We sell consumables to laboratories that copy and test DNA. We want our own single-use 96-well PCR plate, which carries small liquid samples through a thermal cycler.

1. Volume and cost: 2,000,000 plates a year, at most €0.80 each ex works and at most 32 g.
2. Standards: ANSI/SLAS 1 footprint (127.76 x 85.48 mm), ANSI/SLAS 3 short flange (2.41 mm) and ANSI/SLAS 4 well positions (9 mm pitch). Overall height at most 22 mm.
3. Each well holds 0.25 mL under a cap.
4. The cycler's pockets taper at 17 degrees included from a 6.0 mm mouth and are 11.5 mm deep. They sit in a field of 116 x 75 mm, raised 3 mm above its surround. The wall between pocket and sample may delay heat by 1 s at most.
5. Plates are stored at -20 °C. In the cycler, a lid at 105 °C presses with 300 N. Between 23 and 105 °C no well may shift more than 0.4 mm, and the cooled plate may bow 0.5 mm at most.
6. Wells are closed with film, or with cap strips made for 5.5 mm bores. In a rack, a cap goes in with up to 30 N and comes out with 15 N.
7. Robots grip the middle of opposite sides with 20 N, on pads 5 mm high above the flange. Ten stacked plates are at most 115 mm high and part freely.
8. Our lids, 124.5 x 82.3 mm inside, reach 5 mm down from the plate's top. Cover clips 4 mm wide and 1 mm thick reach equally deep, two a side, 54 mm apart. Our holders have a 45-degree key that fills 6 mm of the corner at well H1.
9. Surfaces that touch the sample must not bind DNA. The outside is wiped with 70% ethanol.
10. The maker is a clean-room plastics moulder with handling robots. It has no hand assembly, and its tools open in a straight line, without side slides.

# The design

### What the cycler and the hands do to a well

The lid gives each well 300 / 96 = 3.1 N at 105 °C. A cap is harsher, at 30 N down and 15 N up, but at room temperature. Both pushes should run straight down the well into its pocket, so that the carrier of the wells takes none of them.

Heat sets the wall. The delay is roughly thickness squared over diffusivity, about 0.1 mm²/s for polypropylene (PP). One second allows 0.32 mm. I take 0.25 mm, which gives 0.25² / 0.1 = 0.6 s.

The sample side wants a thin, inert wall. The robot side wants a stiff plate that keeps its pitch when hot. These two needs pull toward different materials.

### One plastic or two

The corner wells lie 58.7 mm from the plate's centre, and the plate warms by 82 K.

| Option | Result at the brief's limits | Verdict |
|---|---|---|
| All PP | Corner wells shift 58.7 x 0.00015 x 82 = 0.72 mm | Over 0.4 mm |
| All polycarbonate (PC) | Shift 0.34 mm, but stiff melt must fill 0.25 mm walls, and hot water attacks PC | Loses |
| PC frame, 96 loose PP wells pushed in | 192 million wells a year to handle | Loses on cost |
| PC frame, PP wells moulded through it | Shift 0.34 mm, thin PP only where the sample is, no assembly | Chosen |

The wells could follow the frame in one tool while it is still hot, but the frame would still be shrinking under them. I let it cool first. A robot then lays it in a second mould, so the pitch is fixed before any PP enters.

### How far down the skirt goes

With a well seated, its tip is 11 mm below the pocket's mouth. The block's surround is 3 mm below that mouth, so it lies 8 mm above the tips. A skirt down to the tips would land on the surround 8 mm too early. No skirt at all would leave the grippers no face and the deck no edge beam.

The skirt therefore stops 10 mm above the tips, 2 mm clear of the surround. On a bench the plate stands on its tips.

### A joint between plastics that do not stick

PP hardly bonds to PC, so shape must hold each well. The hole is 6.2 mm across at the top. A 7.8 mm rim above and a 7.8 mm shoulder below trap the deck like a rivet.

PP shrinks about 1.5%, so the neck comes loose in its hole by 6.2 x 0.015 = 0.09 mm on diameter. To take up this play, the frame has a collar under each hole, 7.1 mm outside and 0.5 mm high. The shoulder cups it and shrinks onto it by about 0.1 mm, which centres the well. PP also fills a 1.2 mm slot across the collar and keeps the well from turning.

A 15 N pull on the neck's thinnest section, 6.5 mm², gives 2.3 MPa.

### A well that seats, seals and stacks

The outside follows the pocket's 17-degree cone for the lowest 8 mm, then becomes a tube with about 3 degrees of draft. If the cone ran on to the pocket's mouth, the well would be 5.8 mm across where it enters the 5.5 mm bore below it in a stack, and would jam. With the tube it is 5.34 mm there, which at nominal size leaves 0.08 mm a side.

The wall at the top of the cone has a section of 3.85 mm². The lid puts 0.8 MPa on it and a cap 7.8 MPa, about a quarter of PP's strength at room temperature.

Each rim stands 0.8 mm above the deck and ends in a flat ring 0.54 mm wide, about 11 mm². The lid presses film onto it at 3.1 / 11 = 0.28 MPa. The bore is 5.5 mm for the caps, with a lead-in.

### The frame's edge

- **Skirt:** 1.2 mm thick, with 2 degrees of draft. At its root it measures 124.46 x 82.18 mm, and it narrows upward, so the lids pass at nominal size.
- **Deck:** 1.2 mm at the border and 1.5 mm around the wells. A 2 mm deck would add about 4.5 g and break the mass limit.
- **Ribs:** the flange of an upper plate passes outside the deck below. Twelve ribs inside the skirt stand on that deck instead and set a stack pitch of 9.2 mm. They leave 118 x 76 mm free for the block. Each narrows from 1.5 to 0.7 mm at the skirt, so that the skirt does not sink.
- **Windows:** eight, 5 mm wide at the top and 5.5 mm deep, take the clips. In the second mould, drafted teeth in them centre the frame.
- **Corner:** a 7.3 mm cut at H1 clears the holder's key.
- **Label:** a recess 0.1 mm deep lies beside column 12.

### Two moulds, no slides

| Piece | Count | Material | Process | What it asks of the shape |
|---|---|---|---|---|
| Frame | 1 | PC | Injection moulding, one hot tip in the deck's middle | Even walls; draft; windows open to the top, so that the two mould halves close on each other |
| Well | 96 | Medical PP | Injection moulding through the cooled frame, one valve gate a well | Bore that only widens upward; rim and shoulder wider than the hole; flat PC for the steel to shut on |

The frame's gate sits in a dimple 0.3 mm deep. Its 0.2 mm scar stays below the deck's face, and so well below the film. Each well's gate sits in a 0.15 mm pit in the tip, which keeps the scar off block and bench. Over the pit the floor is 0.25 mm thick and rises by 0.09 mm. A flat floor would be 0.15 + 0.25 = 0.4 mm thick at the pit's edge and delay heat there by 0.4² / 0.1 = 1.6 s. The rise leaves 0.313 mm, or 0.98 s.

No parts are bought in. Film, caps and lids are the user's.

### From press to bag

1. Mould the frame and let it cool to its true size.
2. A robot lays it in the wells' mould.
3. Mould all 96 wells at once, from the tips upward.
4. Cool, and strip evenly from the core pins.
5. Test each well for pinholes, check flatness and bag.

### Check against the brief

| Need | Verdict |
|---|---|
| 1. Cost | Not costed, so €0.80 is not shown; it has to be worked out from quotes for tools, material and machine time before release. Moulding the wells in place, slide-free tools and thin walls serve it |
| 1. Mass, 32 g | Met: 28 g |
| 2. Standards, height | Met: nominal sizes as listed; 20 mm high |
| 3. Volume | Not yet shown for the user's caps: 0.32 mL to the brim, and 0.26 mL under a cap whose plug reaches an assumed 2.5 mm down. The plug has to be measured; if it goes deeper than 3 mm, the well must grow |
| 4. Fit in the cycler | Met: the cones seat, and the skirt clears the surround by 2 mm |
| 4. Heat delay, 1 s | To be tested: by calculation 0.6 s through cone and floor, and 0.313² / 0.1 = 0.98 s at the edge of the gate's pit. Whether the melt fills so thin a well is to be tested too. Above the cone an air gap of up to 0.3 mm in the pocket slows heat further, and so does the air under the tip, 11.5 - 11 = 0.5 mm deep, whose effect on the sample is to be tested too. The cone holds only about 0.07 mL, so for fuller wells the delay across the upper gap must be worked out |
| 5. Lid load, cold storage | To be tested; 0.8 MPa in the wall under the lid |
| 5. Shift, 0.4 mm | Met by calculation: 58.7 x 0.00007 x 82 = 0.34 mm at the corner wells |
| 5. Bow, 0.5 mm | To be tested |
| 6. Film and caps | Bore and flat rings provided; seal and cap forces to be tested |
| 7. Grip | Plain skirt face about 6.2 mm high; 20 N to be tested. Missed for a plate that sticks in the cycler: freeing it takes about 28 N, more than the grip can lift |
| 7. Stack, 115 mm | Height met: 20 + 9 x 9.2 = 102.8 mm. The wells clear the bores below by only 0.08 mm a side, so free parting is to be tested |
| 8. Lids, clips, key | Met at nominal sizes; 5 mm down from the top, the lid has only about 0.1 mm a side, so its fit is to be tested; if it binds, the skirt must move inward |
| 9. DNA, ethanol | Of the plate, only natural PP touches the sample; binding and wiping to be tested |
| 10. Maker | Met: robot handling, straight-opening tools |

Two weak spots stay open. The thin deck is no work table: held by its flange, it gives an estimated 1 mm or more under 8 N in the middle. The plate must be filled, capped and pierced in a rack that supports the cones, and caps should come off one at a time with the deck held down. The buyer has yet to say whether users can work this way; if not, the deck must become stiffer within the mass limit.

The cones also stick in the block after a run. I estimate 28 N to free the plate, more than a 20 N friction grip can lift. It needs a lift under the flange, for which the block leaves 2 mm below the skirt, or an ejector in the cycler. Which of the two the user's robots and cyclers allow has to be settled first. The model below has neither yet.

design.py (build123d, millimetres) builds the pieces and their assembly, and ends with product, the parts list, where each made piece names the folder of its shop programs. Its other words: bodies: what moves as one, the first standing still; joins: how the copies of a body hold; order: each copy with the way it comes from, and how far; carries: the load of its use; yearly: how many are made in a year; spec: the ratings, loads, sizes and flows of such a product.

FILE: design.py
"""96-well semi-skirted PCR plate, 0.25 mL: clear polypropylene wells moulded into a polycarbonate frame."""
from math import atan2, cos, degrees, radians, sin, sqrt, tan

from build123d import *


# Plate
LENGTH, WIDTH = 127.76, 85.48  # ANSI/SLAS 1 footprint, at the foot of the flange
COLUMNS, ROWS, PITCH = 12, 8, 9  # ANSI/SLAS 4 well positions, centred on the footprint
HEIGHT = 20  # from the tips to the rims

# Frame
WALL = 1.2  # skirt and the deck's border, thick enough for PC to fill
DRAFT = 2
FRAME_H = 9.2  # also the pitch of a stack, in which the ribs stand on the deck below
FLANGE_H = 2.41  # ANSI/SLAS 3 short flange
LEDGE = 1.65  # keeps the skirt within the 124.5 x 82.3 that an SBS lid goes over
FLANGE_R, SKIRT_R = 2.5, 1.2  # corners in plan
EDGE_R, ROOT_R = 0.4, 0.2  # top edges; roots of the skirt, the ribs and the wells' shoulders
CORNER_CUT = 7.3  # keys the plate, at H1
WINDOW_W, WINDOW_H, WINDOW_R, WINDOW_DRAFT = 5, 5.5, 0.5, 4
WINDOW_NOTCH = 1.5  # into the deck's edge, just past the skirt's inner face
WINDOW_SPAN = 54  # between the two windows of a side
PANEL_W, PANEL_L, PANEL_R, PANEL_DEPTH, PANEL_X = 6, 40, 0.5, 0.1, 57.5  # recess for a label
DIMPLE_D, DIMPLE_DEPTH, DIMPLE_DRAFT = 1.9, 0.3, 20  # keeps the gate's scar under the film
SCAR_D, SCAR_H = 1.2, 0.2  # what the gate leaves in the dimple
HOLE_D, DECK_T = 6.2, 1.5  # the deck is thicker where it holds the wells
COLLAR_D, COLLAR_H, COLLAR_DRAFT = 7.1, 0.5, 4  # under each hole; the well shrinks onto it and so has no play
KEY_W = 1.2  # a slot across the collar keys the well against turning
FIELD_R, FIELD_RUN = 4.5, 1.5  # corners of the thicker field, and its ramp to the border
INSIDE_R, CEILING_R = 0.8, 0.4
RIB_T, RIB_REACH, RIB_DRAFT = 1.5, 2, 0.5  # brace skirt and flange and carry a stack, outside the block's field
RIB_ROOT_T = 0.7  # the rib's thick edge leads the melt; it narrows toward the skirt, which then does not sink
RIB_PITCH, SIDE_RIBS, END_RIBS = 30, 4, 2  # none behind a gripper's pad

# Well: holds 0.25 mL under a cap, 0.32 to the brim
RIM_D, RIM_H, RIM_R = 7.8, 0.8, 0.1
BRIM_H = 0.4  # the rim's lower step
LAND_D = 7.2  # the raised ring that the film seals on
BORE_D = 5.5  # takes the plug of a 0.2 mL strip cap
LEAD_IN, LEAD_ANGLE = 0.5, 15
SHOULDER_D, SHOULDER_H = 7.8, 1  # cups the collar and locks the well under the deck
# The 0.2 mL PCR tube's cone, which bears in a cycler block before its tip does
TUBE_D, CONE_ANGLE, CONE_H = 6, 17, 11  # the cone, carried on, is TUBE_D across at CONE_H above the tip
KNEE_H = 8  # where the cone runs into the drafted tube: so low that in a stack it hangs free in the bore below
CONE_WALL, TUBE_WALL = 0.25, 0.3  # the floor is as thin as the cone
PIT_D, PIT_DEPTH = 1.2, 0.15  # in the tip, keeps the gate's scar off the bench and the block
DOME_H = 0.09  # the floor rises over the pit, which keeps it thin at the pit's edge

SLOPE = tan(radians(DRAFT))
DECK_Z = HEIGHT - RIM_H
DECK_INSET = LEDGE + (FRAME_H - FLANGE_H) * SLOPE
INNER_INSET = LEDGE + WALL - FLANGE_H * SLOPE  # the skirt's inner face, at the foot
RIB_INSET = INNER_INSET + RIB_REACH
HOLE_FOOT_D = HOLE_D + 2 * DECK_T * SLOPE
WELL_PLACES = GridLocations(PITCH, PITCH, COLUMNS, ROWS).locations


def outline(inset, radius, height=0):
    """The footprint with its cut corner, set in all round."""
    with BuildSketch(Plane.XY.offset(height)) as plan:
        Rectangle(LENGTH - 2 * inset, WIDTH - 2 * inset)
        chamfer(plan.vertices().group_by(Axis.X)[0].sort_by(Axis.Y)[0], CORNER_CUT - inset * (2 - sqrt(2)))
        fillet(plan.vertices(), radius)
    return plan.sketch


def windows(notch=WINDOW_NOTCH):
    """The eight notches for robot fingers and cover clips, open to the top."""
    with BuildPart() as notches:
        with BuildSketch(-Plane.XY.offset(FRAME_H)):
            with GridLocations(WINDOW_SPAN, WIDTH - 2 * DECK_INSET, 2, 2):
                RectangleRounded(WINDOW_W, 2 * notch, WINDOW_R)
            with GridLocations(LENGTH - 2 * DECK_INSET, WINDOW_SPAN, 2, 2):
                RectangleRounded(2 * notch, WINDOW_W, WINDOW_R)
        extrude(amount=WINDOW_H, taper=WINDOW_DRAFT)
    return notches.part


def underside():
    """The room under the deck, stepped like the outside, less the ribs."""
    with BuildPart() as room:
        extrude(outline(INNER_INSET, INSIDE_R), FRAME_H - WALL, taper=DRAFT)
        fillet(room.edges().group_by(Axis.Z)[-1], CEILING_R)
        extrude(outline(WALL, FLANGE_R - WALL), FLANGE_H - WALL, taper=DRAFT)
        fillet(room.faces().filter_by(Plane.XY).sort_by(Axis.Z)[1].outer_wire().edges(), CEILING_R)
        with BuildSketch(mode=Mode.PRIVATE) as rib:  # from the footprint's edge, inward along X
            Polygon((0, 0), (RIB_INSET, 0), (RIB_INSET, RIB_T / 2), (INNER_INSET, RIB_ROOT_T / 2), (0, RIB_ROOT_T / 2), align=None)
            mirror(about=Plane.XZ)
        with BuildSketch(-Plane.XY.offset(FRAME_H - WALL)):
            with PolarLocations(-WIDTH / 2, 2, 90), GridLocations(0, RIB_PITCH, 1, SIDE_RIBS):
                add(rib.sketch)
            with PolarLocations(-LENGTH / 2, 2), GridLocations(0, RIB_PITCH, 1, END_RIBS):
                add(rib.sketch)
        extrude(amount=FRAME_H - WALL, taper=RIB_DRAFT, mode=Mode.SUBTRACT)
        fillet([edge for edge in room.edges(Select.NEW) if edge.center().Z > FLANGE_H], ROOT_R)
    return room.part


def collar():
    """The slotted ring under a hole. Origin: on the axis, level with the top of the deck."""
    lean = COLLAR_H * tan(radians(COLLAR_DRAFT))
    with BuildPart() as ring, Locations((0, 0, -DECK_T - COLLAR_H / 2)):
        Cone(COLLAR_D / 2 - lean, COLLAR_D / 2, COLLAR_H)
        Cone(HOLE_FOOT_D / 2 + lean, HOLE_FOOT_D / 2, COLLAR_H, mode=Mode.SUBTRACT)
        Box(PITCH, KEY_W, COLLAR_H, mode=Mode.SUBTRACT)
    return ring.part


def make_frame():
    """Origin: the middle of the footprint, at the foot of the flange."""
    deck, ceiling = -Plane.XY.offset(FRAME_H), -Plane.XY.offset(FRAME_H - WALL)  # both face down
    with BuildPart() as frame:
        # Flange and skirt
        extrude(outline(0, FLANGE_R), FLANGE_H, taper=DRAFT)
        fillet(frame.edges().group_by(Axis.Z)[-1], EDGE_R)
        extrude(outline(LEDGE, SKIRT_R, FLANGE_H), FRAME_H - FLANGE_H, taper=DRAFT)
        fillet(frame.edges().group_by(Axis.Z)[-1], EDGE_R)
        fillet(frame.faces().filter_by(Plane.XY).sort_by(Axis.Z)[1].inner_wires()[0].edges(), ROOT_R)
        add(underside(), mode=Mode.SUBTRACT)
        # Windows and label panel
        add(windows(), mode=Mode.SUBTRACT)
        with BuildSketch(Plane.XY.offset(FRAME_H)), Locations((PANEL_X, 0)):
            RectangleRounded(PANEL_W, PANEL_L, PANEL_R)
        extrude(amount=-PANEL_DEPTH, mode=Mode.SUBTRACT)
        # Gate dimple and scar
        with BuildSketch(deck):
            Circle(DIMPLE_D / 2)
        extrude(amount=DIMPLE_DEPTH, taper=DIMPLE_DRAFT, mode=Mode.SUBTRACT)
        with BuildSketch(Plane.XY.offset(FRAME_H - DIMPLE_DEPTH)):
            Circle(SCAR_D / 2)
        extrude(amount=SCAR_H)
        # Well field, its holes and their collars
        with BuildSketch(ceiling):
            RectangleRounded(COLUMNS * PITCH + 2 * FIELD_RUN, ROWS * PITCH + 2 * FIELD_RUN, FIELD_R + FIELD_RUN)
        extrude(amount=DECK_T - WALL, taper=degrees(atan2(FIELD_RUN, DECK_T - WALL)))
        with BuildSketch(Plane.XY.offset(FRAME_H - DECK_T)), Locations(WELL_PLACES):
            Circle(HOLE_FOOT_D / 2)
        extrude(amount=DECK_T, taper=DRAFT, mode=Mode.SUBTRACT)
        with Locations((0, 0, FRAME_H)), Locations(WELL_PLACES):
            add(collar())
    return frame.part


def well_body():
    """The well as its tool forms it, before the frame's collar takes its room."""
    half = radians(CONE_ANGLE / 2)
    tip, under = -DECK_Z, -DECK_T - SHOULDER_H
    knee_r, knee = TUBE_D / 2 - (CONE_H - KNEE_H) * tan(half), tip + KNEE_H
    tip_r = (TUBE_D / 2 * cos(half) - CONE_H * sin(half)) / (1 - sin(half))

    outer = (tip_r * cos(half), tip + tip_r * (1 - sin(half)))  # where the round tip runs into the cone
    inner = (outer[0] - CONE_WALL * cos(half), outer[1] + CONE_WALL * sin(half))
    floor = tip + PIT_DEPTH + CONE_WALL
    dome_r = PIT_D / 2 - PIT_DEPTH + CONE_WALL * tan(radians(22.5))  # keeps the wall even along the pit's 45-degree edge
    trough = (dome_r + DOME_H, floor - DOME_H)
    mouth_r = BORE_D / 2 + LEAD_IN * tan(radians(LEAD_ANGLE))
    with BuildPart() as body:
        with BuildSketch(Plane.XZ) as section:
            with BuildLine():
                TangentArc(outer, (PIT_D / 2, tip), tangent=(-sin(half), -cos(half)))
                Polyline(
                    outer, (knee_r, knee), (TUBE_D / 2, under),  # cone and tube
                    (SHOULDER_D / 2 - SHOULDER_H * SLOPE, under), (SHOULDER_D / 2, -DECK_T),  # shoulder
                    (HOLE_FOOT_D / 2, -DECK_T), (HOLE_D / 2, 0),  # neck
                    (RIM_D / 2, 0), (RIM_D / 2 - BRIM_H * SLOPE, BRIM_H),  # brim
                    (LAND_D / 2 + (RIM_H - BRIM_H) * SLOPE, BRIM_H), (LAND_D / 2, RIM_H), (mouth_r, RIM_H),  # sealing ring
                    (BORE_D / 2, RIM_H - LEAD_IN), (TUBE_D / 2 - TUBE_WALL, under),  # cap seat
                    (knee_r - CONE_WALL / cos(half), knee), inner,  # bore
                )
                TangentArc(inner, trough, tangent=(-sin(half), -cos(half)))
                Polyline(
                    trough, (dome_r, floor), (0, floor),  # dome
                    (0, tip + PIT_DEPTH), (PIT_D / 2 - PIT_DEPTH, tip + PIT_DEPTH), (PIT_D / 2, tip),  # pit
                )
            make_face()
            fillet(section.vertices().filter_by_position(Axis.Y, BRIM_H, RIM_H), RIM_R)
            fillet(section.vertices().sort_by_distance((TUBE_D / 2, under))[0], ROOT_R)
        revolve(axis=Axis.Z)
    return body.part


def make_well():
    """Origin: on the axis, level with the top of the deck."""
    with BuildPart() as well:
        add(well_body())
        add(collar(), mode=Mode.SUBTRACT)
    return well.part


if __name__ == "__main__":
    well = make_well()
    assembly = Compound(children=[
        Location((0, 0, DECK_Z - FRAME_H)) * make_frame(),  # Frame-1
        *[Location((0, 0, DECK_Z)) * place * well for place in WELL_PLACES],  # Well
    ])

WELLS = [f"Well-{n + 1}" for n in range(COLUMNS * ROWS)]
GRAMS = 28
WEIGHT = GRAMS / 100  # N
LID_N, GRIP_N, PIERCE_N = 300, 20, 8.1
WELL_N = LID_N / len(WELLS)  # each well's share of the heated lid
FRICTION, WEDGE = 0.25, tan(radians(CONE_ANGLE / 2))  # of a cone in the block
# The deck gives, so the cones let go ring by ring, and the outer ring sets the pull
STUCK_N = round(2 * (COLUMNS + ROWS - 2) * WELL_N * (FRICTION - WEDGE) / (FRICTION + WEDGE))
SKIRT_AT = [0, LEDGE - WIDTH / 2, DECK_Z - (FRAME_H - FLANGE_H) / 2]  # middle of the front skirt
CORNER, MIDDLE = 0, (COLUMNS + 1) * ROWS // 2  # wells H1 and D7


def land(n):
    """A point on the sealing ring of a well."""
    return [WELL_PLACES[n].position.X + LAND_D / 2 - RIM_R, WELL_PLACES[n].position.Y, HEIGHT]


PUSH = {"grip": WELLS[MIDDLE], "at": land(MIDDLE)}  # the rack or block takes it at the cone; the deck carries none
PULL = {"grip": WELLS[CORNER], "at": land(CORNER), "hold": "Frame-1"}
ON_SKIRT = {"grip": "Frame-1", "at": SKIRT_AT}


def act(name, mate, place, by, curve, source="estimated from usual values"):
    """One thing that a user does; the curve is travel in mm against force in N."""
    return {"act": name, "mate": mate, **place, "by": by, "curve": curve, "from": curve[0][0], "to": curve[-1][0], "source": source}


product = {
    "name": "96-well semi-skirted PCR plate, 0.25 mL",
    "yearly": 2000000,
    "pieces": {
        "Frame": {"folder": "frame", "material": "PC", "finish": "#0096dc plastic"},
        "Well": {"folder": "well", "material": "PP medical", "finish": "clear"},
    },
    "bodies": {"plate": ["Frame-1", *WELLS]},
    "joins": [[name, "Frame-1", "overmould"] for name in WELLS],
    # The wells are not pushed in: they are moulded in place, the melt rising from their tips
    "order": [{"put": ["Frame-1"]}, {"put": WELLS, "from": [0, 0, -1], "travel": HEIGHT}],
    "carries": [{"on": WELLS, "newtons": LID_N}],  # the heated lid; the block takes it at the cones, not the bench at the tips
    "spec": {
        "size": [LENGTH, WIDTH, HEIGHT], "grams": GRAMS,
        # The flange has the SBS outline and height, for grippers and stackers. The wells hang below it, as on any
        # semi-skirted plate: on a deck it stands by its cones in a rack or block, and does not hang by the flange
        "mates": [["Frame-1", "SBS plate"], ["Frame-1", "wells 96"], ["Well-1", "pitch 9"], ["Well-1", "tube 0.2"]],
        "wetted": WELLS, "meets": ["water", "ethanol"], "range_c": [-20, 105],
        "rcf": 2000,  # only in a carrier that supports the wells
        "loads": [{"on": "Frame-1", "newtons": GRIP_N, "way": [0, 1, 0], "at": SKIRT_AT},
                  *[{"on": WELLS[n], "newtons": PIERCE_N, "way": [0, 0, -1], "at": land(n)} for n in (CORNER, MIDDLE)]],
        "acts": [
            act("plate grip", "gripper jaws", ON_SKIRT, ["skirt bending"], [[0, 0], [0.1, GRIP_N]]),
            act("lift", "bench", ON_SKIRT, ["weight"], [[0, 0], [0.5, WEIGHT], [HEIGHT, WEIGHT]], "worked; the same from a stack"),
            act("plate in nest", "tube 0.2 hole", ON_SKIRT, ["cones seating in the rack or block"],
                [[0, -WEIGHT], [CONE_H - 0.2, -WEIGHT], [CONE_H, 5]],
                "estimated, for 6.0 mouths in a well field of at most 116 x 75 that stands 3 or more above its surround"),
            act("pipette into well", "tip 200", PUSH, ["tip touching the bore"], [[0, 0], [17, 0.1], [18, 0.5]]),
            act("seal press", "sealing film", PUSH, ["adhesive"], [[0, 0], [0.1, 35]]),
            act("strip cap", "0.2 mL cap strip", PUSH, ["plug in the bore"], [[0, 0], [LEAD_IN, 20], [2, 15], [2.5, 30]]),
            act("heated lid, on each well", "heated lid", PUSH, ["wall in compression", "cone bedding in the block"],
                [[0, 0], [0.01, WELL_N]], f"worked; {LID_N} N on the plate"),
            act("plate from block", "tube 0.2 hole", ON_SKIRT, ["cones sticking in the block", "weight"],
                [[0, 0], [0.2, STUCK_N], [1, STUCK_N / 2], [1.2, WEIGHT], [CONE_H, WEIGHT]],
                "worked; the outer ring of cones lets go first, and the deck peels the rest"),
            act("seal peel", "sealing film", PULL, ["adhesive"],
                [[0, 0], [PITCH / 2, 15], [PITCH, 10], [(COLUMNS - 1) * PITCH, 10], [COLUMNS * PITCH, 0]]),
            act("strip cap off", "0.2 mL cap strip", PULL, ["plug in the bore"], [[0, 0], [0.3, 15], [2, 10], [2.5, 0]]),
            act("foil pierce", "tip 200", PUSH, ["foil"], [[0, 0], [1.5, PIERCE_N], [3, 1]], "peak from a foil maker's data, travel estimated"),
        ],
    },
}
